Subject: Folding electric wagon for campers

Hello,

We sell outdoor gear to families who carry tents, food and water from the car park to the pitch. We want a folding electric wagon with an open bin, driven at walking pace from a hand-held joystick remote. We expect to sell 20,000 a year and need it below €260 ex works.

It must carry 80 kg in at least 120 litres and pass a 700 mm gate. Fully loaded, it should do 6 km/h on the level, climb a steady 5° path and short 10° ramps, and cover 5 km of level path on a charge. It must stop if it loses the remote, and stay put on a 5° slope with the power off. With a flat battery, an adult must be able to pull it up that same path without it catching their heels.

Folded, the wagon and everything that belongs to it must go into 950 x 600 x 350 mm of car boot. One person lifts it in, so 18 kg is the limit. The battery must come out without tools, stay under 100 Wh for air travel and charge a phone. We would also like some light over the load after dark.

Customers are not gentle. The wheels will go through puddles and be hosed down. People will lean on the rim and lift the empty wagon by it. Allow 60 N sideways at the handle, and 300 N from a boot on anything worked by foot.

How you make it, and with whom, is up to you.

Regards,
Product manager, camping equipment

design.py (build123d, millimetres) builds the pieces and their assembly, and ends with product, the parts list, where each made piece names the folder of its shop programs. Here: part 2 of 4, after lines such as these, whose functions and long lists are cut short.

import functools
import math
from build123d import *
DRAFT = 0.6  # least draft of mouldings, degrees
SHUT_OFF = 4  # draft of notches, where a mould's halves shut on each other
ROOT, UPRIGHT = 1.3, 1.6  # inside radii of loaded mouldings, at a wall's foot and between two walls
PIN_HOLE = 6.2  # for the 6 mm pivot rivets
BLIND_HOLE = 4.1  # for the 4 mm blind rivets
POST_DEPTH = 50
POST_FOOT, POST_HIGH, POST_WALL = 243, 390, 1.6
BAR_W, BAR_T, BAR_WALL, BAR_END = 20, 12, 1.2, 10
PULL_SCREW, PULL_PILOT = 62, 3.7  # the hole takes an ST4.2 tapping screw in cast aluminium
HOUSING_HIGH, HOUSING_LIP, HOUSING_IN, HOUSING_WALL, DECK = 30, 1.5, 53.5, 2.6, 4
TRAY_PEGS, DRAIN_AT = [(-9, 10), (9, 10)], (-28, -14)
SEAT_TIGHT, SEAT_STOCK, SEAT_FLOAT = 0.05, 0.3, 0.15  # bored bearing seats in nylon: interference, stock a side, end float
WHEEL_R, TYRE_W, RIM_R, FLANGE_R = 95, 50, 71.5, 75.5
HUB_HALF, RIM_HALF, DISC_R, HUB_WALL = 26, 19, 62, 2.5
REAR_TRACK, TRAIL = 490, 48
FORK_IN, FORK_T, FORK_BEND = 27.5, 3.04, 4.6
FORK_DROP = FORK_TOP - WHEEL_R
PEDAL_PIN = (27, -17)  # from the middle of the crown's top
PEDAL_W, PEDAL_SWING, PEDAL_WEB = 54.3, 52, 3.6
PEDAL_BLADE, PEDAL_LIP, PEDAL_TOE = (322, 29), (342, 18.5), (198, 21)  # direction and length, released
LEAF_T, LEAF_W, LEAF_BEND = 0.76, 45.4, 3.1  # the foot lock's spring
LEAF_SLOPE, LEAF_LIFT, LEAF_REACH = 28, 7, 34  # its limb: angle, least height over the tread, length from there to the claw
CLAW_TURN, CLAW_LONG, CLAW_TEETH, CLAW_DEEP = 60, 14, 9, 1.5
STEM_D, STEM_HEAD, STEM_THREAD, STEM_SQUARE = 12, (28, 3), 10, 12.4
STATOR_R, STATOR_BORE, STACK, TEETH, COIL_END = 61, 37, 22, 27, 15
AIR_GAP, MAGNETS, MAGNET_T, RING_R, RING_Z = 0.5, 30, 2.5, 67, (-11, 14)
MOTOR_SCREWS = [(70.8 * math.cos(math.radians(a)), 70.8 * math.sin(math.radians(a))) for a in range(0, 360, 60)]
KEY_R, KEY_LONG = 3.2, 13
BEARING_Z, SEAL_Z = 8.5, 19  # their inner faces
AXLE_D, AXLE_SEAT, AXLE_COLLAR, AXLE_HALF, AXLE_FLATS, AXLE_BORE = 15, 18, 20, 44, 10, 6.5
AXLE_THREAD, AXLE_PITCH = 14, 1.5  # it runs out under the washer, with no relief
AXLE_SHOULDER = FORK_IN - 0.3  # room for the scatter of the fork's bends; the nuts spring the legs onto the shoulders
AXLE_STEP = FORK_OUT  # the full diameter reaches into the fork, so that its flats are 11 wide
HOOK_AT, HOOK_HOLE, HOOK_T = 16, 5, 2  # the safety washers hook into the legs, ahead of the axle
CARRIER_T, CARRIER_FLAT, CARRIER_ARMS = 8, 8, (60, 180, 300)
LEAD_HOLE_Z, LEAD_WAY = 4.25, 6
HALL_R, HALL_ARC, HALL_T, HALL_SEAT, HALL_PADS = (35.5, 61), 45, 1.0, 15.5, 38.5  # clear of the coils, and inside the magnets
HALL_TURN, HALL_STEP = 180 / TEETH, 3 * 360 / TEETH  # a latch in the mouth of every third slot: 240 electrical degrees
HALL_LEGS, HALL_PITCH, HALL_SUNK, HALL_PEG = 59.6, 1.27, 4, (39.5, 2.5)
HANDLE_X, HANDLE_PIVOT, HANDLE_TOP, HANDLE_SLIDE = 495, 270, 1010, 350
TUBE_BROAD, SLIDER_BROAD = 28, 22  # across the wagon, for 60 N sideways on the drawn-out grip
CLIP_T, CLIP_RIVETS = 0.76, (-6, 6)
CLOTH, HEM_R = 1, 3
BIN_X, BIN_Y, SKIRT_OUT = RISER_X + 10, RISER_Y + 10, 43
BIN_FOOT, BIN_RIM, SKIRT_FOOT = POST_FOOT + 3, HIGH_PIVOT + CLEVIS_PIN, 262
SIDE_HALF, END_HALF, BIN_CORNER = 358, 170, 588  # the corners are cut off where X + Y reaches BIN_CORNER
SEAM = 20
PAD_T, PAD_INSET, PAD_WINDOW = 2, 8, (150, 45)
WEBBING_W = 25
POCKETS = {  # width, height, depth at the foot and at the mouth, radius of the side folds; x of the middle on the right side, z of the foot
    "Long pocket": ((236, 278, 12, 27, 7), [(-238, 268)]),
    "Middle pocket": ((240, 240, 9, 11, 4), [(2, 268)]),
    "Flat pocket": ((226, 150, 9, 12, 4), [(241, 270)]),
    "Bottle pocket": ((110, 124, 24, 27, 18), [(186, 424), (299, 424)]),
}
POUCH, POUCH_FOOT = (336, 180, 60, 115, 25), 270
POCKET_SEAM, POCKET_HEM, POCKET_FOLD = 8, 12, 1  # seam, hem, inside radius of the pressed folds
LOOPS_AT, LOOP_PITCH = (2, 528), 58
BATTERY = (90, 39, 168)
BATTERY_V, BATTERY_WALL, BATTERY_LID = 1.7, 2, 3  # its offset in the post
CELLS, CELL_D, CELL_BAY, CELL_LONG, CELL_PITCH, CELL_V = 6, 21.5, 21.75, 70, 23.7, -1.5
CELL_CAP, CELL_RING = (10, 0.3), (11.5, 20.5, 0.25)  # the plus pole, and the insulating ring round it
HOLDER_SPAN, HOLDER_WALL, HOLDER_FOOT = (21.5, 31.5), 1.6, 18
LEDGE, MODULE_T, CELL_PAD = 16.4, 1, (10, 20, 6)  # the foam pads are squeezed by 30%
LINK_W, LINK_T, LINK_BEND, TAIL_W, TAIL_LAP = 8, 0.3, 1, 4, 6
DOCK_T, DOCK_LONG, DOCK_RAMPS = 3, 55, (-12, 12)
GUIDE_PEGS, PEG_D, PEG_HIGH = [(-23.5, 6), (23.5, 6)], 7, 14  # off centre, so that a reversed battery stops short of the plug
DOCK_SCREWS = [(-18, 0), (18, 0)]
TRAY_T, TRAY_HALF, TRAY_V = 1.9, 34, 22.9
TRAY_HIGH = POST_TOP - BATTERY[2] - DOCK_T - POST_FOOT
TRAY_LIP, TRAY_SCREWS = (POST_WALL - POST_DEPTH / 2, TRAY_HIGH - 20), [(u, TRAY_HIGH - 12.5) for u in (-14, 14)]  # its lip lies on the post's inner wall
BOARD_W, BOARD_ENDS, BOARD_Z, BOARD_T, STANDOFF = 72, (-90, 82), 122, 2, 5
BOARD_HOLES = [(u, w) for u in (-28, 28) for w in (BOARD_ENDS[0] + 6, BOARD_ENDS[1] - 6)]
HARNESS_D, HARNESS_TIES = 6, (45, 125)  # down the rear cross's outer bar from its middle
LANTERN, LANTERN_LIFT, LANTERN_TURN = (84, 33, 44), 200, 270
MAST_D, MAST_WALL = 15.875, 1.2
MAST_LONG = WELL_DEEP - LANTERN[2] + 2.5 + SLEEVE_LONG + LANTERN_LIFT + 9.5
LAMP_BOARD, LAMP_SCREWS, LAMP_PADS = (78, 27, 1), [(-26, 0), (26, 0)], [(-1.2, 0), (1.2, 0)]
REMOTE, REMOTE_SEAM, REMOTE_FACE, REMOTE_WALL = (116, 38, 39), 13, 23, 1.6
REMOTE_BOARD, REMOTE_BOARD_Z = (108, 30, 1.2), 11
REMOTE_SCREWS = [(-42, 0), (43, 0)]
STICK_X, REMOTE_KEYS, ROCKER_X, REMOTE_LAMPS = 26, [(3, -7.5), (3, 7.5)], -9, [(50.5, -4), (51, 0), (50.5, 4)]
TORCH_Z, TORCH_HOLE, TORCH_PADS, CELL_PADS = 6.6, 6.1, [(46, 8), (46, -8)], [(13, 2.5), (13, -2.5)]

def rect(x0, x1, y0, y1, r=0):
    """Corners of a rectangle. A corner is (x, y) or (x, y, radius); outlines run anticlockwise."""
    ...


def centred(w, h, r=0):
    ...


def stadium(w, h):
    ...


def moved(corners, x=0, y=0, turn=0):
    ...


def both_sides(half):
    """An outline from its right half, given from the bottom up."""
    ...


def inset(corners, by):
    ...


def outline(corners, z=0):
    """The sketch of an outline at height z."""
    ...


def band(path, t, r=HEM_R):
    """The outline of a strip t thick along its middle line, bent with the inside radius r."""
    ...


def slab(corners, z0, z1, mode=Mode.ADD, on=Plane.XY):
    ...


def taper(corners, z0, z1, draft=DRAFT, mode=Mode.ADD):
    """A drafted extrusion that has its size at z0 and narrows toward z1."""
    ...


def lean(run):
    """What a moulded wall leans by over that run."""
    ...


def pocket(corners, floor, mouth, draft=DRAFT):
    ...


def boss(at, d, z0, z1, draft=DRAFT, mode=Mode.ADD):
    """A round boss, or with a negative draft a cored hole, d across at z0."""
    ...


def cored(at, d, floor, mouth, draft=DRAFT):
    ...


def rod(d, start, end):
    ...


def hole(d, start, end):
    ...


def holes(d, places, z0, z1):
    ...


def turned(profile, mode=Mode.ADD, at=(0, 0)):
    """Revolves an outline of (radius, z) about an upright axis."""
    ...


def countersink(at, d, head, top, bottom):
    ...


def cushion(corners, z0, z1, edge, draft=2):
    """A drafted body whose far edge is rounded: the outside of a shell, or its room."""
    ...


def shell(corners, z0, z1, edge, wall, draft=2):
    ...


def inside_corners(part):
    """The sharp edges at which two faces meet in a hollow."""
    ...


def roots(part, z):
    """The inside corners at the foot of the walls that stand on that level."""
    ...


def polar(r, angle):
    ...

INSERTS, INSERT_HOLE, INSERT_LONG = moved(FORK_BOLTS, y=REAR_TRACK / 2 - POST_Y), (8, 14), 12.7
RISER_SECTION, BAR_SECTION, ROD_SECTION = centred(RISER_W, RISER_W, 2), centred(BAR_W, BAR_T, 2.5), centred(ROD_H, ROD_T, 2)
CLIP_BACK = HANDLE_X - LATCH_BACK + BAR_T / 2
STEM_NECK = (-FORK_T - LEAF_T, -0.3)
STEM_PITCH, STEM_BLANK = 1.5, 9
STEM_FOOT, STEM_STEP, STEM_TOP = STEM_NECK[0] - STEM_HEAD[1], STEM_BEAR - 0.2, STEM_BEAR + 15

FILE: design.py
def make_caster_stem():
    """A bolt from under the crown; its square neck keys the fork and the brake leaf."""
    r, t, head = STEM_D / 2, STEM_THREAD / 2, STEM_HEAD[0] / 2
    with BuildPart() as stem:
        turned([(0, STEM_FOOT), (head, STEM_FOOT), (head, STEM_NECK[0]), (r, STEM_NECK[0]), (r, STEM_STEP - 0.6), (r - 0.6, STEM_STEP), (STEM_BLANK / 2, STEM_STEP), (STEM_BLANK / 2, STEM_STEP + STEM_PITCH), (t, STEM_STEP + STEM_PITCH), (t, STEM_TOP - 1), (t - 1, STEM_TOP), (0, STEM_TOP)])
        slab(centred(STEM_SQUARE, STEM_SQUARE, 1.5), *STEM_NECK)
    return stem.part


def leaf_path():
    """From the crown back, round, forward over the tread, and down to the claw."""
    (dx, dz), level = polar(1, -LEAF_SLOPE), -FORK_T - LEAF_T / 2
    x, z = moved([polar(WHEEL_R + LEAF_LIFT, 90 - LEAF_SLOPE)], -TRAIL, -FORK_DROP)[0]
    knee = (x + LEAF_REACH * dx, z + LEAF_REACH * dz)
    return [(15, level), (x + dx * (level - z) / dz, level), knee, moved([(CLAW_LONG, 0)], *knee, -LEAF_SLOPE - CLAW_TURN)[0]]


LEAF_SLOT = rect(-STEM_SQUARE / 2 - 0.15, STEM_SQUARE / 2 + 0.15, -STEM_SQUARE / 2 - 0.3, LEAF_W, 1.5)  # open sideways, where a leg of the fork bars the way
CLAW_EDGE = [(-CLAW_DEEP * (1 - k % 2), LEAF_W * (k / (2 * CLAW_TEETH) - 0.5)) for k in range(2 * CLAW_TEETH + 1)]


def make_brake_leaf():
    """The claw runs 4 clear of the tread. Locked, the limb is bent 5 further than the claw can go: 200 N at 850 MPa, and 115 N after 2 of wear."""
    path = leaf_path()
    claw = Plane((path[-1][0], 0, path[-1][1]), x_dir=(path[-1][0] - path[-2][0], 0, path[-1][1] - path[-2][1]), z_dir=(path[-2][1] - path[-1][1], 0, path[-1][0] - path[-2][0]))
    with BuildPart() as leaf:
        slab(band(path, LEAF_T, LEAF_BEND), -LEAF_W / 2, LEAF_W / 2, on=Plane.XZ)
        slab(LEAF_SLOT, STEM_NECK[0], -FORK_T, Mode.SUBTRACT)
        slab([(1, -LEAF_W / 2), (1, LEAF_W / 2), *CLAW_EDGE[::-1]], -LEAF_T, LEAF_T, Mode.SUBTRACT, claw)
    return leaf.part


def pedal_moulding():
    """x forward and y up about its pin. Lifted, its toe goes past centre on the brake leaf; two horns meet the crown at the ends of the swing."""
    room, r = -PEDAL_PIN[1] - FORK_T, PEDAL_WEB / 2
    horn = lambda angle: (room - r) / math.sin(math.radians(angle)) + r
    web = lambda long: rect(-r, long, -r, r, r - 0.01)
    spokes = [(64 - PEDAL_SWING, horn(64)), (118, horn(118)), PEDAL_TOE]  # direction and length
    knee = polar(PEDAL_BLADE[1], PEDAL_BLADE[0])
    tip = moved([(PEDAL_LIP[1], 0)], *knee, PEDAL_LIP[0])[0]
    with BuildPart() as pedal:
        for z in (PEDAL_W / 2, -PEDAL_W / 2):
            boss((0, 0), 12.4, 0, z)
            for angle, long in spokes:
                taper(moved(web(long), turn=angle), 0, z if angle > 180 else math.copysign(FORK_IN - FORK_BEND - 1, z))
            taper([(x, y, corner or r - 0.01) for x, y, corner in band([(0, 0), knee, tip], PEDAL_WEB, 12)], 0, z)
            for along in (6, 11, 16):  # tread
                taper(moved(rect(along - 1, along + 1, 0, 2.8, 0.6), *knee, PEDAL_LIP[0]), 0, z)
        for z in (PEDAL_W / 2, -PEDAL_W / 2):
            cored((0, 0), 5.2, 0, z)
    return pedal.part


def make_pedal():
    with BuildPart() as pedal:
        add(pedal_moulding())
        holes(PIN_HOLE, [(0, 0)], -PEDAL_W / 2, PEDAL_W / 2)
    return pedal.part


def make_tyre():
    half, r = TYRE_W / 2, WHEEL_R
    side = [(FLANGE_R + 0.3, RIM_HALF), (FLANGE_R + 0.8, half, 1), (r - 1.2, half, 7), (r, 9.5), (r - 1, 9), (r - 1, 7.5), (r, 7), (r, 1.3), (r - 1.5, 0.8)]
    profile = [(RIM_R - 0.5, RIM_HALF), *side, *[(p[0], -p[1], *p[2:]) for p in reversed(side)], (RIM_R - 0.9, -RIM_HALF)]
    with BuildPart() as tyre:
        turned(profile)
        for at in MOTOR_SCREWS:
            cored(at, 2 * KEY_R, RIM_HALF - KEY_LONG, RIM_HALF)  # keyed to the motor's shell
    return tyre.part


def hub_face(inner):
    """Outer face of a wheel's hub from its middle out to the recessed ring, at -z."""
    return [(inner, -HUB_HALF), (DISC_R - 1, -HUB_HALF, 1.5), (DISC_R + 1.5, -RIM_HALF - HUB_WALL, 1)]


RIM_SHOULDER, RIM_TIGHT, RIM_RIBS, RIM_RIB = HUB_HALF - 7 - SEAT_FLOAT, 0.1, 8, 2.2


def make_caster_rim():
    """A disc on the outer side and ribs on the inner. Both 608 seats are moulded; the tyre is stretched over a flange."""
    floor, seat, flange = HUB_WALL - HUB_HALF, (BEARINGS["608"][2] - RIM_TIGHT) / 2, RIM_HALF + HUB_WALL
    bed = [(FLANGE_R, -flange), (FLANGE_R, -RIM_HALF - 0.2), (RIM_R, -RIM_HALF, ROOT), (RIM_R, RIM_HALF, ROOT), (FLANGE_R, RIM_HALF + 0.2), (FLANGE_R, flange)]
    inside = [(RIM_R - 2.5, flange), (RIM_R - 2.95, -RIM_HALF, UPRIGHT), (DISC_R, -RIM_HALF, 1), (DISC_R - 2.4, floor, UPRIGHT), (14.1, floor, UPRIGHT), (13.55, HUB_HALF)]
    bore = [(seat + 0.5, HUB_HALF), (seat, HUB_HALF - 0.5), (seat, RIM_SHOULDER), (10.1, RIM_SHOULDER), (9.7, -RIM_SHOULDER), (seat, -RIM_SHOULDER), (seat, 0.5 - HUB_HALF)]
    with BuildPart() as rim:
        for k in range(RIM_RIBS):
            taper(moved(rect(12.5, RIM_R - 1, -RIM_RIB / 2, RIM_RIB / 2), turn=360 * k / RIM_RIBS), floor - 0.5, RIM_HALF)
        turned(rect(DISC_R - 0.2, RIM_R, -HUB_HALF, -RIM_HALF - 1), Mode.SUBTRACT)
        turned([*hub_face(seat + 0.5), *bed, *inside, *bore])
        fillet(inside_corners(rim.part).filter_by(lambda edge: not edge.is_closed), RIM_RIB / 2)  # the bearings' shoulders stay square
    return rim.part


# ---------------------------------------------------------------- hub motor


def forged_hub():
    """The bearing boss and dished web that the shell and its cover share, as forged: from the dish's edge inward."""
    floor = HUB_WEB - HUB_HALF
    return [(DISC_R - 1, -RIM_HALF, 2), (DISC_R - 3.5, floor, 2), (20.7, floor, 2), (19.5, -BEARING_Z), (14.9, -BEARING_Z), (13.7, floor, 2), (0, floor), *hub_face(0)]


HUB_BORE = 14  # radius of the shoulder between bearing and seal
HUB_SEAT_D = 31.972  # 32 N7, since the outer ring turns under the load
BEARING_SEAT = [(16.4, -BEARING_Z), (HUB_SEAT_D / 2, -BEARING_Z - 0.4), (HUB_SEAT_D / 2, -BEARING_Z - 9), (HUB_BORE, -BEARING_Z - 9)]  # 6002 bearing, from inside
SEAL_SEAT = [(HUB_BORE, -SEAL_Z), (15, -SEAL_Z), (15, 0.7 - HUB_HALF), (15.4, -HUB_HALF)]  # 15 x 30 x 7 seal, from outside
HUB_SEATS = BEARING_SEAT + SEAL_SEAT
RING_SEAT = [(RING_R + 0.5, RIM_HALF), (RING_R, RIM_HALF - 1), (RING_R, RING_Z[0])]
SPIGOT = [(RING_R - 0.4, 4.5 - RIM_HALF), (RING_R - 0.02, 4.1 - RIM_HALF), (RING_R - 0.02, -RIM_HALF)]
CORD, GROOVE_R, GROOVE_Z = 1.5, RING_R - 1.15, (1.2 - RIM_HALF, 3.2 - RIM_HALF)  # the cover's O-ring is squeezed by 23%
FORGE_STOCK, HUB_WEB, MOTOR_TAP = 1, 4, 8.5


@functools.cache
def shell_forging():
    top = RIM_HALF + FORGE_STOCK
    with BuildPart() as forging:
        turned([*forged_hub(), (RIM_R - 0.8, -RIM_HALF - HUB_WALL, 1.2), (RIM_R, top), (RING_R - FORGE_STOCK, top), (RING_R - 2.4, -RIM_HALF, 2)])
        for x, y in MOTOR_SCREWS:
            boss((x, y), 2 * KEY_R, top, RIM_HALF - KEY_LONG, 1.5)
    return forging.part


def make_motor_shell():
    with BuildPart() as piece:
        add(shell_forging())
        turned([(0, HUB_SEATS[-1][1]), *HUB_SEATS[::-1], (0, HUB_SEATS[0][1])], Mode.SUBTRACT)
        turned([(40, RING_Z[0]), *RING_SEAT[::-1], (80, RIM_HALF), (80, RIM_HALF + 2), (40, RIM_HALF + 2)], Mode.SUBTRACT)
        holes(3, MOTOR_SCREWS, RIM_HALF - MOTOR_TAP, RIM_HALF)
        holes(2.5, MOTOR_SCREWS, RIM_HALF - MOTOR_TAP - 2, RIM_HALF)
    return piece.part


@functools.cache
def cover_forging():
    face = FORGE_STOCK - RIM_HALF
    with BuildPart() as forging:
        turned([*forged_hub(), (FLANGE_R, -RIM_HALF - HUB_WALL), (FLANGE_R, face), (RING_R + 1, face), (RING_R + 0.8, SPIGOT[0][1]), (RING_R - 2.6, SPIGOT[0][1]), (RING_R - 3, -RIM_HALF, 1)])
    return forging.part


def make_motor_cover():
    with BuildPart() as piece:
        add(cover_forging())
        turned([(0, HUB_SEATS[-1][1]), *HUB_SEATS[::-1], (0, HUB_SEATS[0][1])], Mode.SUBTRACT)
        turned([*SPIGOT, (80, -RIM_HALF), (80, SPIGOT[0][1])], Mode.SUBTRACT)
        turned(rect(GROOVE_R, RING_R, *GROOVE_Z), Mode.SUBTRACT)
        holes(3.4, MOTOR_SCREWS, -HUB_HALF, 0)
    return piece.part


AXLE_END = [(AXLE_D / 2, BEARING_Z), (AXLE_D / 2, AXLE_STEP - 0.5), (AXLE_THREAD / 2, AXLE_STEP), (AXLE_THREAD / 2, AXLE_HALF - 1), (AXLE_THREAD / 2 - 1, AXLE_HALF)]


def make_motor_axle():
    end = lambda s: [(r, s * z) for r, z in [*AXLE_END, (0, AXLE_HALF)]]
    with BuildPart() as axle:
        turned([*end(-1)[::-1], (AXLE_SEAT / 2 - 0.4, -BEARING_Z), (AXLE_SEAT / 2, 0.4 - BEARING_Z), (AXLE_SEAT / 2, 0), (AXLE_COLLAR / 2, 0), (AXLE_COLLAR / 2, BEARING_Z), *end(1)])
        for s in (-1, 1):
            for side in (-1, 1):
                slab(moved(centred(4, 20), side * (AXLE_FLATS / 2 + 2)), s * AXLE_SHOULDER, s * AXLE_HALF, Mode.SUBTRACT)
        slab(rect(CARRIER_FLAT, 12, -10, 10), -BEARING_Z, 0, Mode.SUBTRACT)
        turned([(0, -1), (AXLE_BORE / 2, 1), (AXLE_BORE / 2, AXLE_HALF), (0, AXLE_HALF)], Mode.SUBTRACT)
        hole(AXLE_BORE, (0, 0, LEAD_HOLE_Z), (AXLE_COLLAR, 0, LEAD_HOLE_Z))
    return axle.part


ARM_SLOT, ARM_BOND = 9, 0.1  # the stator's slots, and the bond line of epoxy on each side of an arm
CARRIER_SLOT, CARRIER_ARM = (rect(0, STATOR_BORE + 1.5, -half, half, 1) for half in (ARM_SLOT / 2, ARM_SLOT / 2 - ARM_BOND))


def make_stator_carrier():
    with BuildPart() as carrier:
        with BuildSketch(Plane.XY.offset(-CARRIER_T)) as plan:
            Circle(14.5)
            add([outline(moved(CARRIER_ARM, turn=angle)) for angle in CARRIER_ARMS])
            fillet([v for v in plan.vertices() if math.hypot(v.X, v.Y) < 16 and abs(v.Y) > 1], 3)
            with BuildSketch(mode=Mode.SUBTRACT):
                Circle(AXLE_SEAT / 2 - 0.025)
                add(outline(rect(CARRIER_FLAT, 12, -10, 10)), mode=Mode.SUBTRACT)
        extrude(amount=CARRIER_T)
    return carrier.part


HALL_ANGLES = (-HALL_STEP, 0, HALL_STEP)
HALL_PEGS = [polar(HALL_PEG[0], s * HALL_STEP) for s in (-1, 1)]


def make_stator_stack():
    pitch = 360 / TEETH
    tooth = [(STATOR_BORE + 4.9, -2.75), (STATOR_R - 3.4, -2.75), (STATOR_R - 2, -5.9), polar(STATOR_R, -5.6), (STATOR_R, 0), polar(STATOR_R, 5.6), (STATOR_R - 2, 5.9), (STATOR_R - 3.4, 2.75), (STATOR_BORE + 4.9, 2.75)]
    with BuildPart() as stack:
        slab([p for k in range(TEETH) for p in moved(tooth, turn=k * pitch)], -STACK / 2, STACK / 2)
        holes(2 * STATOR_BORE, [(0, 0)], -STACK, STACK)
        for angle in CARRIER_ARMS:
            slab(moved(CARRIER_SLOT, turn=angle), -STACK / 2, 0, Mode.SUBTRACT)
        for angle in HALL_ANGLES:
            slab(moved(rect(HALL_LEGS - 0.45, STATOR_R + 1, -2.05, 2.05), turn=HALL_TURN + angle), STACK / 2 - HALL_SUNK, STACK / 2, Mode.SUBTRACT)
        for at in moved(HALL_PEGS, turn=HALL_TURN):  # on the end insulator
            r, top = HALL_PEG[1] / 2, HALL_SEAT + 2
            turned([(0, STACK / 2), (2.2, STACK / 2), (2.2, HALL_SEAT), (r, HALL_SEAT), (r, top - 0.4), (r - 0.4, top), (0, top)], at=at)
    return stack.part


def make_stator_winding():
    inner, outer = STATOR_BORE + 6, STATOR_R - 3.6
    with BuildPart() as coil:
        slab(centred(9.6, 2 * COIL_END, 4), inner, outer, on=Plane.YZ)
        slab(centred(5.5, STACK), inner, outer, Mode.SUBTRACT, Plane.YZ)
    with BuildPart() as winding:
        with PolarLocations(0, TEETH):
            add(coil.part)
        turned(rect(inner - 2, inner + 1, 0.5 - COIL_END, 3 - COIL_END))  # the links from coil to coil
    return winding.part


def make_magnet_ring():
    inner, gap = STATOR_R + AIR_GAP, 0.6
    with BuildPart() as ring:
        turned(rect(inner, RING_R - 0.02, *RING_Z))
        add([Solid.extrude(outline(moved(rect(inner - 1, inner + MAGNET_T, -gap / 2, gap / 2), turn=360 * k / MAGNETS), RING_Z[0]), (0, 0, RING_Z[1] - RING_Z[0])) for k in range(MAGNETS)], mode=Mode.SUBTRACT)
    return ring.part


HALL_OUTLINE = [polar(HALL_R[1], a) for a in range(-HALL_ARC, HALL_ARC + 1, 5)] + [polar(HALL_R[0], a) for a in range(HALL_ARC, -HALL_ARC - 1, -10)]


def make_hall_board():
    with BuildPart() as board:
        slab(HALL_OUTLINE, 0, HALL_T)
        holes(HALL_PEG[1] + 0.1, HALL_PEGS, 0, HALL_T)
    return board.part


# ---------------------------------------------------------------- bin


def panel_path(skirt_foot):
    """Middle line of a panel, outward and up from the foot of its wall: wall, rim, outer skirt."""
    mid, top = CLOTH / 2, BIN_RIM - CLOTH / 2 - BIN_FOOT
    return [(mid, 0), (mid, top), (SKIRT_OUT + mid, top), (SKIRT_OUT + mid, skirt_foot - BIN_FOOT)]


FRONT_FLAP = BIN_RIM - 45
WING_SPAN = (0, BIN_RIM - BIN_FOOT - 6)
WING_PATH = [(CLOTH / 2, END_HALF - 10), (CLOTH / 2, BIN_CORNER - BIN_X + 0.7), (BIN_CORNER - BIN_Y - BIN_X + CLOTH + 0.7, BIN_Y - CLOTH / 2), (SIDE_HALF - SEAM - BIN_X, BIN_Y - CLOTH / 2)]
END_RIM_HALF = END_HALF - 1


def make_side_panel():
    with BuildPart() as panel:
        slab(band(panel_path(SKIRT_FOOT), CLOTH), -SIDE_HALF, SIDE_HALF, on=Plane.YZ)
    return panel.part


def end_panel(skirt_foot):
    """Its wings cut the bin's corners and lap the side walls."""
    with BuildPart() as panel:
        slab(band(panel_path(skirt_foot), CLOTH), -END_RIM_HALF, END_RIM_HALF, on=Plane.XZ)
        for s in (1, -1):
            slab(band([(x, s * y) for x, y in WING_PATH], CLOTH), *WING_SPAN)
    return panel.part


def make_front_panel():
    return end_panel(FRONT_FLAP)


def make_rear_panel():
    return end_panel(SKIRT_FOOT)


def bin_plan(by):
    """The bin's floor, that far inside its walls."""
    return inset(both_sides([(BIN_CORNER - BIN_Y, -BIN_Y), (BIN_X, BIN_X - BIN_CORNER), (BIN_X, BIN_CORNER - BIN_X), (BIN_CORNER - BIN_Y, BIN_Y)]), by)


FLOOR_FLAT = bin_plan(HEM_R + CLOTH)
FLOOR_HEMS = [(0, BIN_X, END_HALF - 6), (90, BIN_Y, SIDE_HALF - SEAM - 2), (180, BIN_X, END_HALF - 6), (270, BIN_Y, SIDE_HALF - SEAM - 2)]  # direction, reach, half length


def make_bin_floor():
    with BuildPart() as floor:
        slab(FLOOR_FLAT, 0, CLOTH)
        for turn, reach, half in FLOOR_HEMS:
            slab(band([(reach - SEAM, CLOTH / 2), (reach - CLOTH / 2, CLOTH / 2), (reach - CLOTH / 2, SEAM)], CLOTH), -half, half, on=Plane.XZ.rotated((0, 0, turn)))
        holes(4.5, [(-PULL_SCREW, 0), (PULL_SCREW, 0)], 0, CLOTH)
    return floor.part


TAB_T = 2
TAB_OUTLINE = [(-20, -20, 3), (14, -76, 3), (50, -76, 3), (50, -16, 3), (12, -16, 2), (12, 12, 3), (-16, 12, 2), (-16, 50, 3), (-76, 50, 3), (-76, 14, 3)]


def make_corner_tab():
    with BuildPart() as tab:
        slab(TAB_OUTLINE, 0, TAB_T)
        holes(4.5, [(0, 0)], 0, TAB_T)
    return tab.part


def pocket_plane(size):
    """A pocket's front, which leans out toward the mouth: x up its face from the foot, y across, z out."""
    _, h, foot, mouth, _ = size
    tilt = math.asin((mouth - foot) / (h - POCKET_SEAM))
    return Plane((0, POCKET_SEAM, foot), x_dir=(0, math.cos(tilt), math.sin(tilt)), z_dir=(0, -math.sin(tilt), math.cos(tilt)))


def pocket_path(size):
    """Middle line from the lower seam out along the bottom, up the front and round the hem, as height and depth."""
    front, mid, long = pocket_plane(size), CLOTH / 2, size[1] - POCKET_SEAM
    back = -(front.origin.Z - mid + mid * front.x_dir.Z) / front.z_dir.Z
    line = [front.from_local_coords((s, 0, d)) for s, d in ((mid, back), (mid, -mid), (long, -mid), (long, mid + 2 * POCKET_FOLD), (long - POCKET_HEM, mid + 2 * POCKET_FOLD))]
    return [(line[0].Y - POCKET_SEAM, mid), *[(p.Y, p.Z) for p in line]]


def gusset_edge(size):
    """Ends of the edge where a side gusset turns into its seam, on the front's plane: how far up, and how far behind it."""
    front, fold = pocket_plane(size), POCKET_FOLD + CLOTH
    return [(s, (front.origin.Z - fold + s * front.x_dir.Z) / front.z_dir.Z) for s in (fold, size[1] - POCKET_SEAM - fold + CLOTH / 2)]


def cloth_pocket(size):
    """Folded from one flat pattern: front, hem, two side gussets and a bottom, sewn on by three seams. The stitches that close its lower corners are left off."""
    (w, _, _, mouth, r), front, path, edge = size, pocket_plane(size), pocket_path(size), gusset_edge(size)
    mid, fold, side = CLOTH / 2, POCKET_FOLD + CLOTH, w / 2 - POCKET_SEAM
    across = Plane(front.origin, x_dir=front.y_dir, z_dir=front.x_dir)
    low, high = (front.from_local_coords((s, 0, -back)).Y for s, back in edge)
    reach = math.dist(*path[1:3]) + mid
    with BuildPart() as piece:
        slab(band([(-side, -2 * mouth), (-side, -mid), (side, -mid), (side, -2 * mouth)], CLOTH, r), edge[0][0], edge[1][0], on=across)
        slab(centred(2 * w, 4 * size[1]), -2 * mouth, fold, Mode.SUBTRACT)
        for s in (-1, 1):
            slab(band([(s * side, fold), (s * side, mid), (s * w / 2, mid)], CLOTH, POCKET_FOLD), -high, -low, on=Plane.XZ)
        slab(band(path, CLOTH, POCKET_FOLD), mid + r - side, side - mid - r, on=Plane.YZ)
        slab(both_sides([(side + mid, fold - reach), (side + mid, -fold, r - POCKET_FOLD)]), 0, CLOTH, on=across)
        slab(band([*path[:2], tuple(front.from_local_coords((mid, 0, fold + 1 - reach)))[1:]], CLOTH, POCKET_FOLD), -side - mid, side + mid, on=Plane.YZ)
    return piece.part


def make_long_pocket():
    return cloth_pocket(POCKETS["Long pocket"][0])


def make_middle_pocket():
    return cloth_pocket(POCKETS["Middle pocket"][0])


def make_flat_pocket():
    return cloth_pocket(POCKETS["Flat pocket"][0])


def make_bottle_pocket():
    return cloth_pocket(POCKETS["Bottle pocket"][0])


def make_rear_pouch():
    return cloth_pocket(POUCH)


def looped(count, pitch, tack, high):
    """Middle line of webbing that stands in loops between its tacks."""
    left, low = -count * pitch / 2, CLOTH / 2
    loop = [(tack / 2, low), (tack / 2 + 2 * high, low + high), (pitch - tack / 2 - 2 * high, low + high), (pitch - tack / 2, low)]
    return [(left - tack / 2, low), *[(left + k * pitch + x, z) for k in range(count) for x, z in loop], (tack / 2 - left, low)]


LOOPS_PATH, PULL_PATH = looped(4, LOOP_PITCH, 12, 5), looped(1, 2 * PULL_SCREW, 20, 16)


def make_gear_loops():
    with BuildPart() as webbing:
        slab(band(LOOPS_PATH, CLOTH), -WEBBING_W / 2, WEBBING_W / 2, on=Plane.XZ)
    return webbing.part


def make_central_pull():
    with BuildPart() as webbing:
        slab(band(PULL_PATH, CLOTH), -WEBBING_W / 2, WEBBING_W / 2, on=Plane.XZ)
        holes(4.5, [(-PULL_SCREW, 0), (PULL_SCREW, 0)], 0, CLOTH)
    return webbing.part


PAD_PLAN = bin_plan(PAD_INSET)
PAD_SIDE, PAD_HALF, PAD_HEM = PAD_PLAN[3][1], PAD_PLAN[3][0], 25
PAD_PANEL = [(2, -PAD_SIDE), *PAD_PLAN[:4], (2, PAD_SIDE), (2, PAD_WINDOW[1] / 2), (PAD_WINDOW[0] / 2, PAD_WINDOW[1] / 2, 8), (PAD_WINDOW[0] / 2, -PAD_WINDOW[1] / 2, 8), (2, -PAD_WINDOW[1] / 2)]


def make_pad_panel():
    with BuildPart() as panel:
        slab(PAD_PANEL, 0, PAD_T)
    return panel.part


def make_pad_cover():
    """Cloth over the two panels, hemmed under their long edges; it is also their hinge."""
    r = PAD_T / 2
    with BuildPart() as cover:
        slab(PAD_PLAN, PAD_T, PAD_T + CLOTH)
        slab(centred(*PAD_WINDOW, 8), PAD_T, PAD_T + CLOTH, Mode.SUBTRACT)
        for turn in (90, 270):
            edge = PAD_SIDE + r + CLOTH / 2
            slab(band([(PAD_SIDE - 5, PAD_T + CLOTH / 2), (edge, PAD_T + CLOTH / 2), (edge, -CLOTH / 2), (PAD_SIDE - PAD_HEM, -CLOTH / 2)], CLOTH, r), -PAD_HALF, PAD_HALF, on=Plane.XZ.rotated((0, 0, turn)))
    return cover.part


# ---------------------------------------------------------------- controller, battery and lantern

TRAY_PATH = [(0, TRAY_T / 2), (TRAY_V - TRAY_T / 2, TRAY_T / 2), (TRAY_V - TRAY_T / 2, TRAY_HIGH - TRAY_T / 2), (TRAY_LIP[0] + TRAY_T / 2, TRAY_HIGH - TRAY_T / 2), (TRAY_LIP[0] + TRAY_T / 2, TRAY_LIP[1])]
TRAY_FOOT_HALF, TRAY_WAIST, TRAY_NECK = 26, 14, -16
PLUG, PLUG_EARS = (16, 8.2), (27, 1.5)  # XT60 with its panel flange


def make_tray():
    """Stands on two pegs, is held by two screws through the post's inner wall, and lifts out at the post's top."""
    with BuildPart() as tray:
        slab(band(TRAY_PATH, TRAY_T, 2), -TRAY_HALF, TRAY_HALF, on=Plane.YZ)
        for s in (-1, 1):
            slab(moved(centred(20, 80), s * (TRAY_FOOT_HALF + 10)), 0, TRAY_WAIST, Mode.SUBTRACT)
            slab(moved(centred(20, 20), s * (TRAY_FOOT_HALF + 10), TRAY_NECK - 10), TRAY_LIP[1], TRAY_HIGH, Mode.SUBTRACT)
        holes(5.4, TRAY_PEGS, 0, TRAY_T)
        for u, z in TRAY_SCREWS:  # for clinch nuts and standoffs
            hole(5.4, (u, TRAY_LIP[0], z), (u, TRAY_LIP[0] + TRAY_T, z))
        holes(4.2, moved(DOCK_SCREWS, y=BATTERY_V), TRAY_HIGH - TRAY_T, TRAY_HIGH)
        slab(moved(centred(PLUG[0] + 2, PLUG[1] + 2, 1.5), y=BATTERY_V), TRAY_HIGH - TRAY_T, TRAY_HIGH, Mode.SUBTRACT)
        for u, w in BOARD_HOLES:
            hole(4.2, (u, TRAY_V, BOARD_Z + w), (u, TRAY_V - TRAY_T, BOARD_Z + w))
    return tray.part


BOARD_PLAN = rect(-BOARD_W / 2, BOARD_W / 2, *BOARD_ENDS)


def make_controller():
    with BuildPart() as board:
        slab(BOARD_PLAN, 0, BOARD_T)
        holes(3.2, BOARD_HOLES, 0, BOARD_T)
    return board.part


BATTERY_TAPER = (BATTERY[2] - BATTERY_LID) * math.tan(math.radians(DRAFT))
BATTERY_FOOT = inset(stadium(*BATTERY[:2]), BATTERY_TAPER)


def make_battery_dock():
    """Four ramps lead the battery from the post's walls onto two pointed pegs, and these lead it onto the plug, whose flange the dock traps on the tray."""
    side, top = BATTERY[1] / 2 - BATTERY_TAPER + 0.3, DOCK_T + PEG_HIGH
    walls = [s * (POST_DEPTH / 2 - POST_WALL - 0.4) - BATTERY_V for s in (-1, 1)]
    with BuildPart() as dock:
        taper(rect(-DOCK_LONG / 2, DOCK_LONG / 2, *walls, 2), 0, DOCK_T)
        for s, wall in zip((-1, 1), walls):
            edges = [(1, s * side), (top, s * (side + lean(top))), (top + PEG_HIGH, wall - s * 1.2)]
            for x in DOCK_RAMPS:
                loft([outline(rect(x - 1.3 + lean(z), x + 1.3 - lean(z), *sorted((y, wall - s * (0.1 + lean(z))))), z) for z, y in edges], ruled=True)
        for at in GUIDE_PEGS:
            turned([(0, 1), (PEG_D / 2 - 0.05, 1), (PEG_D / 2 - 0.2, top - 4), (1.2, top), (0, top)], at=at)
            cored(at, 3, top - 4, 0, 1)
        slab(centred(PLUG[0] + 0.3, PLUG[1] + 0.3, 1), 0, DOCK_T, Mode.SUBTRACT)
        slab(centred(PLUG_EARS[0] + 0.3, PLUG[1] + 0.3, 1), 0, PLUG_EARS[1], Mode.SUBTRACT)
        for at in DOCK_SCREWS:
            countersink(at, 3.3, 6.72, DOCK_T, 0)
    return dock.part


def make_battery_case():
    """The two sockets for the dock's pegs are also the ledges that the pack stands on."""
    top, r = BATTERY[2] - BATTERY_LID, PEG_D / 2 + 0.1
    with BuildPart() as case:
        add(cushion(tuple(stadium(*BATTERY[:2])), top, 0, 1.5 * BATTERY_WALL, DRAFT))
        pocket(inset(BATTERY_FOOT, BATTERY_WALL), BATTERY_WALL, top)
        for at in GUIDE_PEGS:
            boss(at, PEG_D + 3.6, 1, LEDGE)
            turned([(0, 0), (r + 0.6, 0), (r, 0.6), (r - 0.15, LEDGE - 1.8), (0, LEDGE - 1.8)], Mode.SUBTRACT, at)
        fillet(roots(case.part, BATTERY_WALL), BATTERY_WALL / 2)
        slab(centred(PLUG[0] + 0.2, PLUG[1] + 0.2, 1), 0, BATTERY_WALL, Mode.SUBTRACT)
    return case.part


USB_WINDOWS = [moved(centred(13.6, 6, 0.5), -12, 11.5), moved(stadium(9.2, 3.5), 10, 11.5), moved(centred(20, 9, 1), 0, -8)]  # USB-A, USB-C, charge display

def make_battery_lid():
    with BuildPart() as lid:
        taper(stadium(*BATTERY[:2]), 0, BATTERY_LID, 5)
        slab(inset(stadium(*BATTERY[:2]), BATTERY_WALL + 0.05), -2, 0)
        pocket(inset(stadium(*BATTERY[:2]), BATTERY_WALL + 1.6), 0.6, -2)
        taper(moved(stadium(3, 22), 32), BATTERY_LID, BATTERY_LID + 5, 3)  # two fins to pull it out by
        taper(moved(stadium(3, 22), -32), BATTERY_LID, BATTERY_LID + 5, 3)
        for window in USB_WINDOWS:
            slab(window, 0.6, BATTERY_LID, Mode.SUBTRACT)
    return lid.part


HOLDER_R = CELL_BAY / 2 + HOLDER_WALL
CELL_LEVELS = [HOLDER_FOOT + HOLDER_R + k * CELL_PITCH for k in range(CELLS)]
HOLDER_TOP, MODULE_BACK = CELL_LEVELS[-1] + HOLDER_R, CELL_V + HOLDER_R + 0.1


def make_cell_holder():
    """A ladder of bays; y up the battery, z along the cells. The ears at its ends place the pack in the case's round sides."""
    deep, beyond = HOLDER_SPAN[1] - HOLDER_SPAN[0], HOLDER_SPAN[1] - (BATTERY[0] - BATTERY[1]) / 2
    with BuildPart() as holder:
        for level in CELL_LEVELS:
            boss((CELL_V, level), 2 * HOLDER_R, 0, deep, 1)
        taper(rect(CELL_V - 6, CELL_V + 6, CELL_LEVELS[0], CELL_LEVELS[-1]), 0, deep)
        for end, way in ((HOLDER_FOOT, 1), (HOLDER_TOP, -1)):
            ear = math.sqrt((BATTERY[1] / 2 - BATTERY_WALL - BATTERY_TAPER + lean(end - 4)) ** 2 - beyond**2) - 0.1
            taper(rect(-ear, ear, *sorted((end - way * 0.1, end + way * 2)), 0.6), 0, deep)
            taper(rect(CELL_V - 9, CELL_V + 9, *sorted((end + way, end + way * 5))), 0, deep)
        for level in CELL_LEVELS:
            cored((CELL_V, level), CELL_BAY, 0, deep, 1)  # for a 21700 cell
    return holder.part


TAIL_REACH = MODULE_BACK + MODULE_T + LINK_T / 2 - CELL_V
TAIL_PATH = [(-LINK_W / 2, LINK_T / 2), (TAIL_REACH, LINK_T / 2), (TAIL_REACH, -TAIL_LAP)]


def make_cell_link():
    """Joins the ends of two cells; its tail takes their junction to the protection module."""
    with BuildPart() as link:
        slab(centred(CELL_PITCH + LINK_W, LINK_W, 1), 0, LINK_T)
        slab(band(TAIL_PATH, LINK_T, LINK_BEND), -TAIL_W / 2, TAIL_W / 2, on=Plane.YZ)
    return link.part


def make_cell_tap():
    """Takes one end of the pack, with its whole current, to the protection module."""
    with BuildPart() as tap:
        slab(band(TAIL_PATH, LINK_T, LINK_BEND), -LINK_W / 2, LINK_W / 2, on=Plane.YZ)
    return tap.part


def make_cell_pad():
    with BuildPart() as pad:
        slab(centred(*CELL_PAD[:2], 2), 0, CELL_PAD[2])
    return pad.part


def make_lantern_diffuser():
    high = LANTERN[2] - 3
    with BuildPart() as cup:
        shell(stadium(*LANTERN[:2]), high, 0, 4, 2, 1)
        boss((0, 0), MAST_D - 2 * MAST_WALL - 0.05, 0, -14)  # spigot, bonded in the mast
        cored((0, 0), 8.6, 2, -14)
    return cup.part


def make_lantern_lid():
    with BuildPart() as lid:
        taper(stadium(*LANTERN[:2]), 0, 3, 5)
        slab(inset(stadium(*LANTERN[:2]), 2.1), -2, 0)
        pocket(inset(stadium(*LANTERN[:2]), 3.7), 0.8, -2)
        for at in LAMP_SCREWS:
            boss(at, 5, 0.8, -6)
            taper(moved(stadium(3, 20), math.copysign(32, at[0])), 3, 8, 3)  # fins to lift it by
        holes(1.8, LAMP_SCREWS, -6, 0.8)
    return lid.part


def make_lantern_board():
    with BuildPart() as board:
        slab(stadium(*LAMP_BOARD[:2]), 0, LAMP_BOARD[2])
        holes(2.4, LAMP_SCREWS, 0, LAMP_BOARD[2])
    return board.part


MAST_PIN = 8


def make_lantern_mast():
    with BuildPart() as mast:
        turned(rect(MAST_D / 2 - MAST_WALL, MAST_D / 2, 0, MAST_LONG))
        hole(3, (-MAST_D, 0, MAST_PIN), (MAST_D, 0, MAST_PIN))
    return mast.part


FRICTION_RING = (MAST_D - 0.6, 28, 3)


def make_friction_ring():
    with BuildPart() as ring:
        turned(rect(FRICTION_RING[0] / 2, FRICTION_RING[1] / 2, 0, FRICTION_RING[2]))
    return ring.part


# ---------------------------------------------------------------- remote

REMOTE_PLAN = stadium(*REMOTE[:2])
REMOTE_DECK = REMOTE_BOARD_Z + REMOTE_BOARD[2]
KEY_MAT_T = 3.2
ROCKER = moved(stadium(6.5, 17), ROCKER_X)
USB_LEVELS = (REMOTE_DECK - 1.7, REMOTE_DECK + 4.9)
USB_NOTCH = rect(-REMOTE[0] / 2 - 1, -REMOTE[0] / 2 + 5, -6.6, 6.6)  # at the seam; passes a USB-C plug's grip
TORCH_LINE = [(REMOTE[0] / 2 + 1, 0, TORCH_Z), (REMOTE[0] / 2 - 8, 0, TORCH_Z)]


def make_remote_base():
    with BuildPart() as base:
        shell(REMOTE_PLAN, REMOTE_SEAM, 0, 6, REMOTE_WALL, 3)
        for at in REMOTE_SCREWS:
            boss(at, 7.8, 1, REMOTE_BOARD_Z)
            cored(at, 4.6, REMOTE_BOARD_Z - 2, 0)
        holes(2.4, REMOTE_SCREWS, 0, REMOTE_BOARD_Z)
        taper(USB_NOTCH, REMOTE_SEAM, USB_LEVELS[0], SHUT_OFF, Mode.SUBTRACT)
        hole(TORCH_HOLE, *TORCH_LINE)
    return base.part


def make_remote_top():
    face = REMOTE_FACE
    with BuildPart() as top:
        shell(REMOTE_PLAN, REMOTE_SEAM, face, 3.5, REMOTE_WALL, 3)
        pocket(rect(ROCKER_X - 9, STICK_X + 14, -14, 14, 14), face - 0.4, face, 30)  # sunk panel round the keys
        turned([(9.6, face - 1), (14.6, face - 1), (14.6, face), (12.6, face + 4, 1.5), (9.6, face + 4.4, 0.4)], at=(STICK_X, 0))  # collar round the stick
        turned([(0, face - 2), (12.4, face - 2), (12, face + 0.4), (9.7, face + 2.8), (9.6, face + 5), (0, face + 5)], Mode.SUBTRACT, (STICK_X, 0))
        for at in REMOTE_SCREWS:
            boss(at, 5, face - 1, REMOTE_DECK)
        for s in (-1, 1):
            taper(moved(centred(20, 1.2), ROCKER_X + 6, s * 13.3), face - 1, REMOTE_DECK + KEY_MAT_T)  # these hold the key mat down
        holes(1.8, REMOTE_SCREWS, REMOTE_DECK, face - 2.5)
        holes(9.4, REMOTE_KEYS, face - 2, face)
        slab(inset(ROCKER, -0.2), face - 2, face, Mode.SUBTRACT)
        holes(1.6, REMOTE_LAMPS, face - 2, face)
        taper(USB_NOTCH, REMOTE_SEAM, USB_LEVELS[1], SHUT_OFF, Mode.SUBTRACT)
    return top.part


def make_remote_board():
    with BuildPart() as board:
        slab(REMOTE_BOARD_PLAN, 0, REMOTE_BOARD[2])
        holes(2.4, REMOTE_SCREWS, 0, REMOTE_BOARD[2])
    return board.part


REMOTE_BOARD_PLAN = both_sides([(45, -REMOTE_BOARD[1] / 2), (REMOTE_BOARD[0] / 2, -7), (REMOTE_BOARD[0] / 2, 7), (45, REMOTE_BOARD[1] / 2)])


def make_key_mat():
    """Stands on the board over its four switches."""
    mat, top = rect(ROCKER_X - 6, REMOTE_KEYS[0][0] + 6.5, -14, 14, 2), REMOTE_FACE + 1.5 - REMOTE_DECK
    with BuildPart() as keys:
        taper(mat, 0, KEY_MAT_T, 2)
        pocket(inset(mat, 1.5), KEY_MAT_T - 1, 0, 2)
        for at in REMOTE_KEYS:
            boss(at, 9.2, KEY_MAT_T, top)
        taper(ROCKER, KEY_MAT_T, top)
        fillet(keys.edges().group_by(Axis.Z)[-1], 1)
        pocket(moved(centred(8, 0.6), ROCKER_X), top - 1.2, top, 15)  # parts the rocker's two keys
    return keys.part


STICK_HIGH = 8
STICK_TOP = REMOTE[2] - REMOTE_DECK - STICK_HIGH
STICK_ROOM = [(0, 3), (8.8, 3), (6.4, 5.8), (3.8, 6.6), (3.6, 5), (1.52, 5), (1.455, STICK_TOP - 3), (0, STICK_TOP - 3)]


def make_stick_cap():
    """A dome that closes the collar and is too wide to pass it, a neck and a thumb pad; z from the top of the stick's case."""
    top = STICK_TOP
    with BuildPart() as cap:
        turned([(0, 3), (10.5, 3), (10.5, 3.6), (7.6, 7, 3), (4.4, 8.6, 1), (4.4, top - 5, 1), (8.5, top - 3.6, 1), (8.5, top, 2), (0, top - 0.6)])
        turned(STICK_ROOM, Mode.SUBTRACT)
    return cap.part


# ---------------------------------------------------------------- rivets and bought parts

HEADS = {  # diameter, height, key
    ("ISO7380", 3): (5.7, 1.65, 2), ("ISO7380", 4): (7.6, 2.2, 2.5), ("ISO7380", 6): (10.5, 3.3, 4), ("ISO7380", 8): (14, 4.4, 5),
    ("ISO4762", 4): (7, 4, 3), ("ISO10642", 3): (6.72, 1.86, 2), ("ISO10642", 4): (8.96, 2.48, 2.5),
    ("TAPPING", 2.2): (4.2, 1.8, 1.2), ("TAPPING", 2.9): (5.5, 2.4, 1.6), ("TAPPING", 4.2): (8, 3.5, 2.4),
}


def hexagon(flats):
    return [polar(flats / math.sqrt(3), a) for a in range(0, 360, 60)]


def screw(kind, d, long):
    across, high, key = HEADS[kind, d]
    r, top = across / 2, 0 if kind == "ISO10642" else high
    head = {"ISO7380": [(d / 2, 0), (r, 0), (r, 0.15 * high), (0.75 * r, 0.7 * high), (0.4 * r, high)], "ISO4762": [(d / 2, 0), (r, 0), (r, 0.9 * high), (0.9 * r, high)],
            "ISO10642": [(d / 2, -high), (r, 0)], "TAPPING": [(d / 2, 0), (r, 0), (r, 0.55 * high), (0.65 * r, high)]}[kind]
    tip = [(0.1 * d, -long), (d / 2, 0.8 * d - long)] if kind == "TAPPING" else [(0.39 * d, -long), (d / 2, 0.11 * d - long)]
    with BuildPart() as piece:
        turned([(0, -long), *tip, *head, (0, top)])
        slab(hexagon(key), top - 0.55 * high, top, Mode.SUBTRACT)
    return piece.part


def nut(d, flats, high, insert=0):
    with BuildPart() as piece:
        slab(hexagon(flats), 0, high)
        if insert:
            turned([(0, high), (0.47 * flats, high), (0.4 * flats, high + insert), (0, high + insert)])
        holes(d, [(0, 0)], 0, high + insert)
    return piece.part


def flange_nut(d, flats, across, edge):
    """DIN 6923, as high as its thread is wide; the teeth under its flange are left off."""
    with BuildPart() as piece:
        slab(hexagon(flats), 0, d)
        turned([(0, 0), (across / 2, 0), (across / 2, edge), (0.49 * flats, edge + 0.22 * (across - flats)), (0, edge + 0.22 * (across - flats))])
        holes(d, [(0, 0)], 0, d)
    return piece.part


def sleeve(bore, outside, z0, z1):
    with BuildPart() as piece:
        turned(rect(bore / 2, outside / 2, z0, z1))
    return piece.part


def lathed(profile):
    with BuildPart() as piece:
        turned(profile)
    return piece.part


def block(corners, z0, z1):
    with BuildPart() as piece:
        slab(corners, z0, z1)
    return piece.part


CLEVIS_GRIP, CROSS_GRIP, HANDLE_GRIP, PEDAL_GRIP = 20.8, 25.8, 37.8, 61.2  # the rivets' shoulders
RIVET_ENDS = {6: ("Rivet washer", 4.2, 1), 8: ("Handle washer", 6.3, 1.6)}  # by shoulder: the washer, the tip's diameter, the washer's thickness


def rivet_shank(grip, d):
    """From the shoulder up and round the head."""
    return [(RIVET_ENDS[d][1] / 2, -grip), (d / 2, -grip), *[(d * r, d * z) for r, z in [(0.5, 0), (0.9, 0), (0.9, 0.08), (0.5, 0.25), (0, 0.3)]]]


def rivet_hollow(grip, d):
    bore = 0.35 * RIVET_ENDS[d][1]
    return [(0, bore / 2 - grip), (bore, -grip)]


def rivet(grip, d=6):
    """A shoulder rivet as set: its tubular tip is rolled over a washer that sits on the shoulder, so the joint keeps its play."""
    (_, tip, washer), hollow = RIVET_ENDS[d], rivet_hollow(grip, d)
    seat, high = -grip - washer, 0.2 * tip
    roll = [(hollow[-1][0], seat - high, high / 2), (0.75 * tip, seat - high, high / 2), (0.75 * tip, seat), (tip / 2, seat)]
    return lathed([*hollow, *roll, *rivet_shank(grip, d)])


def make_rivet_6x20_8():
    return rivet(CLEVIS_GRIP)


def make_rivet_6x25_8():
    return rivet(CROSS_GRIP)


def make_rivet_6x61_2():
    return rivet(PEDAL_GRIP)


def make_rivet_8x37_8():
    return rivet(HANDLE_GRIP, 8)


def blind_rivet(grip):
    return lathed([(1.2, -grip - 4), (2.2, -grip - 4), (2.9, -grip - 1.6), (2.6, -grip - 0.2), (2, -grip), (2, 0), (4.2, 0), (4.2, 0.6), (2.7, 1.4), (1.2, 1.7)])


BEARINGS = {"6002": (15, 20.4, 32, 9), "6001": (12, 17.1, 28, 8), "608": (8, 12.5, 22, 7)}  # bore, shoulder, outside, width


def inner_ring(size):
    bore, shoulder, _, width = BEARINGS[size]
    return sleeve(bore, shoulder, 0, width)


def outer_ring(size):
    _, shoulder, outside, width = BEARINGS[size]
    r, rim = shoulder / 2 + 0.05, outside / 2 - 1.8
    return lathed([(r, 0.3), (rim, 0.3), (rim, 0), (outside / 2, 0), (outside / 2, width), (rim, width), (rim, width - 0.3), (r, width - 0.3)])


def make_shaft_seal():
    return lathed([(7.5, 0.3), (9, 0), (14.5, 0), (15, 0.7), (15, 7), (13, 7), (13, 2), (9.6, 2), (9.6, 6.6), (9, 6.6), (7.5, 5), (8.9, 2), (7.5, 0.7)])


def make_cover_seal():
    with BuildPart() as ring:
        Torus(RING_R - CORD / 2, CORD / 2)
    return ring.part


def make_hall_latch():
    """A flat TO-92 case; z from the stack's face, x outward from its legs."""
    with BuildPart() as latch:
        slab(rect(-0.4, 1.1, -2, 2), -HALL_SUNK, 3 - HALL_SUNK)
        for k in (-1, 0, 1):
            slab(moved(centred(0.4, 0.4), y=k * HALL_PITCH), 3 - HALL_SUNK, HALL_SEAT - STACK / 2)
    return latch.part


def make_cable_potting():
    """Seals the cable in the axle's bore, and lines the hole by which its leads leave."""
    bore, lead = ((0, 0, 1), (0, 0, AXLE_HALF)), ((0, 0, LEAD_HOLE_Z), (AXLE_COLLAR / 2 + 1.5, 0, LEAD_HOLE_Z))
    with BuildPart() as potting:
        add([rod(AXLE_BORE - 0.04, *bore), rod(AXLE_BORE - 0.1, *lead)])
        hole(LEAD_WAY, *bore)
        hole(LEAD_WAY - 0.1, *lead)
    return potting.part


def make_handle_clip():
    """Spring strip; x forward from its back."""
    mid, side = HANDLE_X - CLIP_BACK, TUBE_BROAD / 2
    arm = [(CLIP_T / 2, side - 3), (mid - 3, side + 0.3), (mid + 4.5, side + 0.3), (mid + 10.5, side - 2.8), (mid + 14.5, side + 1)]
    with BuildPart() as clip:
        slab(band([*[(x, -y) for x, y in reversed(arm)], *arm], CLIP_T, 2), -11, 11)
        for z in CLIP_RIVETS:
            hole(BLIND_HOLE, (0, 0, z), (1, 0, z))
    return clip.part


def make_cable_tie():
    """Drawn tight round a bar and the harness on its face; z along the bar."""
    loop = [*BAR_SECTION[:3], (0, BAR_T / 2 + HARNESS_D + 1.3, HARNESS_D / 2), BAR_SECTION[3]]
    with BuildPart() as tie:
        slab(inset(loop, -1.2), -1.8, 1.8)
        slab(rect(BAR_W / 2, BAR_W / 2 + 4.6, -3.2, 3.2, 1), -3.1, 3.1)
        slab(loop, -4, 4, Mode.SUBTRACT)
    return tie.part


def make_lock_body():
    return lathed([(2.05, -2.7), (4.04, -2.7), (4.04, 0), (5.5, 0), (5.5, 2.5), (2.05, 2.5)])


def make_lock_pin():
    return lathed([(0, -6.5), (1.5, -6.5), (2, -6), (2, 2.5), (5.5, 2.5), (6, 8, 1.5), (0, 8)])


MOTOR_SOCKET_DROP, MOTOR_SOCKET_MOUTH, MOTOR_PLUG_NOSE = 37, 10, 8.5
MOTOR_PLUG_D, MOTOR_PLUG_LONG = 11.8, 32  # it passes the axle's nut and washer, the bearing and the seal


def make_motor_socket():
    """Angled M12 panel socket, seated under the deck; its mouth looks toward +x."""
    low = -MOTOR_SOCKET_DROP
    with BuildPart() as socket:
        turned([(0, low), (6, low), (6, -3), (7.4, -3), (7.4, 0), (6, 0), (6, DECK + 6), (0, DECK + 6)])
        add(rod(13, (-6.5, 0, low), (MOTOR_SOCKET_MOUTH, 0, low)))
        hole(MOTOR_PLUG_NOSE, (0, 0, low), (MOTOR_SOCKET_MOUTH, 0, low))
    return socket.part


def make_motor_plug():
    nose, r = MOTOR_PLUG_NOSE / 2 + 0.02, MOTOR_PLUG_D / 2
    return lathed([(0, 0.5), (nose - 0.5, 0.5), (nose, 1), (nose, MOTOR_SOCKET_MOUTH), (r, MOTOR_SOCKET_MOUTH), (r, MOTOR_PLUG_LONG - 8), (4, MOTOR_PLUG_LONG), (0, MOTOR_PLUG_LONG)])


def make_safety_washer():
    """Its hook keeps the wheel in the fork's open slot if a nut comes loose."""
    with BuildPart() as washer:
        turned(rect(AXLE_THREAD / 2 + 0.1, 13, 0, HOOK_T))
        slab(rect(12, HOOK_AT + HOOK_T / 2, -2, 2), 0, HOOK_T)
        slab(moved(centred(HOOK_T, 4), HOOK_AT), 0.2 - FORK_T, 0)
    return washer.part


PLUG_NOSE, PLUG_DEEP = [(-6.5, -2.8), (4.5, -2.8), (6.5, -1), (6.5, 1), (4.5, 2.8), (-6.5, 2.8)], 7.5


def make_dock_plug():
    with BuildPart() as plug:
        slab(centred(*PLUG, 1), -6, DOCK_T)
        slab(centred(PLUG_EARS[0], PLUG[1], 1), 0, PLUG_EARS[1])
        slab(PLUG_NOSE, DOCK_T, DOCK_T + PLUG_DEEP - 0.5)
        taper(PLUG_NOSE, DOCK_T + PLUG_DEEP - 0.5, DOCK_T + PLUG_DEEP, 45)
    return plug.part


def make_battery_socket():
    with BuildPart() as socket:
        slab(centred(*PLUG, 1), 0.4, LEDGE)
        taper(centred(*PLUG, 1), 0.4, 0, 45)
        slab(inset(PLUG_NOSE, -0.1), 0, PLUG_DEEP + 0.5, Mode.SUBTRACT)
        pocket(inset(PLUG_NOSE, -0.1), 0.4, 0, 45)
    return socket.part


def make_cell():
    r, (cap, high) = CELL_D / 2, CELL_CAP
    return lathed([(0, 0), (r, 0, 0.5), (r, CELL_LONG - high, 0.5), (cap / 2, CELL_LONG - high), (cap / 2, CELL_LONG), (0, CELL_LONG)])


def make_battery_module():
    """Protection, balancing and USB converter: seven pads on its side edges, the socket's board at its foot, sockets and display under the lid."""
    top, face, neck, wide = BATTERY[2], MODULE_BACK + MODULE_T, HOLDER_SPAN[0] - 0.5, CELL_LONG / 2 - LINK_BEND
    with BuildPart() as module:
        slab(rect(-wide, wide, MODULE_BACK, face), CELL_LEVELS[0] - LINK_W, CELL_LEVELS[-1] + LINK_W)
        slab(rect(-neck, neck, MODULE_BACK, face + 3), LEDGE, HOLDER_TOP)
        slab(rect(-HOLDER_SPAN[1], HOLDER_SPAN[1], -6, face), LEDGE, HOLDER_FOOT - 0.1)
        slab(rect(-neck, neck, -13, 14), HOLDER_TOP - 1, top - BATTERY_LID + 0.6)
        for window in USB_WINDOWS:
            slab(inset(window, 0.15), top - 6, top - 0.2)
        for window in USB_WINDOWS[:2]:
            slab(inset(window, 0.5), top - 6, top, Mode.SUBTRACT)
    return module.part


def make_stick():
    with BuildPart() as stick:
        slab(centred(15, 15, 1), 0, STICK_HIGH)
        add(rod(3, (0, 0, STICK_HIGH), (0, 0, REMOTE[2] - REMOTE_DECK - 3)))
    return stick.part


HARNESS_THREAD, HARNESS_BARREL, HARNESS_PLUG_LONG = 9, (14, 2.5, 12), 34


def make_harness_socket():
    """M16 panel socket; z out of the post's wall."""
    d, flange, top = HARNESS_BARREL
    return lathed([(0, -HARNESS_THREAD), (8, -HARNESS_THREAD), (8, 0), (10, 0), (10, flange), (d / 2, flange), (d / 2, top), (0, top)])


def make_harness_plug():
    d, flange, top = HARNESS_BARREL
    return lathed([(0, top), (d / 2, top), (d / 2, flange + 1), (9, flange + 1, 0.5), (9, top + 4, 0.5), (6.5, top + 4), (6.5, HARNESS_PLUG_LONG - 7), (4, HARNESS_PLUG_LONG), (0, HARNESS_PLUG_LONG)])


INLINE = {"Phase connector": (stadium(10, 10), 26), "Hall connector": (centred(5.5, 14, 0.5), 16), "Lantern connector": (centred(5.5, 6, 0.5), 16)}  # mated pairs: section and length


def inline(name):
    return block(INLINE[name][0], 0, INLINE[name][1])


def make_insert():
    """Its knurl, 8.7 across, melts into the boss and is left off."""
    return sleeve(6, INSERT_HOLE[0] + 0.06, -INSERT_LONG, 0)


def clinch_nut(d, shank, across, high):
    return lathed([(d / 2, -0.9), (shank / 2, -0.9), (shank / 2, 0), (across / 2, 0), (across / 2, high), (d / 2, high)])


def spring_pin(long):
    """ISO 8752, 3 across, as it sits in its hole."""
    with BuildPart() as pin:
        turned([(0.9, 0), (1.2, 0), (1.5, 0.6), (1.5, long - 0.6), (1.2, long), (0.9, long)])
        slab(rect(-0.18, 0.18, -2, 0), 0, long, Mode.SUBTRACT)
    return pin.part


BUTTON_DEEP, LAMP_DEEP = 14, 9


def make_power_button():
    return lathed([(0, -BUTTON_DEEP), (5, -BUTTON_DEEP), (6.045, -6), (6.045, 0), (7, 0), (7, 0.7), (6.2, 1.5), (4.6, 1.5), (4.6, 1), (4.4, 1), (4.4, 1.8), (0, 1.8)])


def make_panel_lamp():
    return lathed([(0, -LAMP_DEEP), (2, -LAMP_DEEP), (2.535, -4), (2.535, 0), (3.2, 0), (3.2, 0.6), (1.5, 1.6), (0, 1.8)])


def make_torch_lamp():
    return lathed([(0, -7), (3, -7), (3, -0.6), (1.8, 0.2), (0, 0.5)])


# ---------------------------------------------------------------- assembly
# Each sub-assembly places its copies in the order in which they are fitted.

UP, DOWN, AHEAD, BACK = (0, 0, 1), (0, 0, -1), (1, 0, 0), (-1, 0, 0)
FLIP = Rot(180, 0, 0)
CORNERS = {"right rear": (-1, -1), "right front": (1, -1), "left front": (1, 1), "left rear": (-1, 1)}
FRAME = "right rear corner"
PLACES, BODIES, JOINS, JOINTS, LOOPS, STOPS, BENDS, DRIVES, WHEELS, SLINGS = {}, {FRAME: []}, [], [], [], [], [], [], [], []


def xyz(vector):
    return [round(v, 4) for v in Vector(vector)]


def point(place, at=(0, 0, 0)):
    return xyz((place * Pos(*at)).position)


def heading(place, way=UP):
    return xyz((place * Pos(*way)).position - place.position)


def facing(at, z, x=None):
    return Plane(at, x_dir=x, z_dir=z).location


def put(piece, body, place, **joins):
    """One more copy of a piece; a keyword is a kind of join, with the copy or copies that it is joined to."""
    PLACES.setdefault(piece, []).append(place)
    copy = f"{piece}-{len(PLACES[piece])}"
    BODIES.setdefault(body, []).append(copy)
    JOINS.extend([copy, other, kind] for kind, others in joins.items() for other in ([others] if isinstance(others, str) else others))
    return copy


def step(steps, copies, way, travel):
    steps.append({"put": copies, "from": list(way), "travel": travel} if steps else {"put": copies})


def fit(steps, piece, body, place, way=UP, travel=30, **joins):
    """Puts a copy and lists its step; it comes from the way given in its own axes."""
    copy = put(piece, body, place, **joins)
    step(steps, [copy], heading(place, way), travel)
    return copy
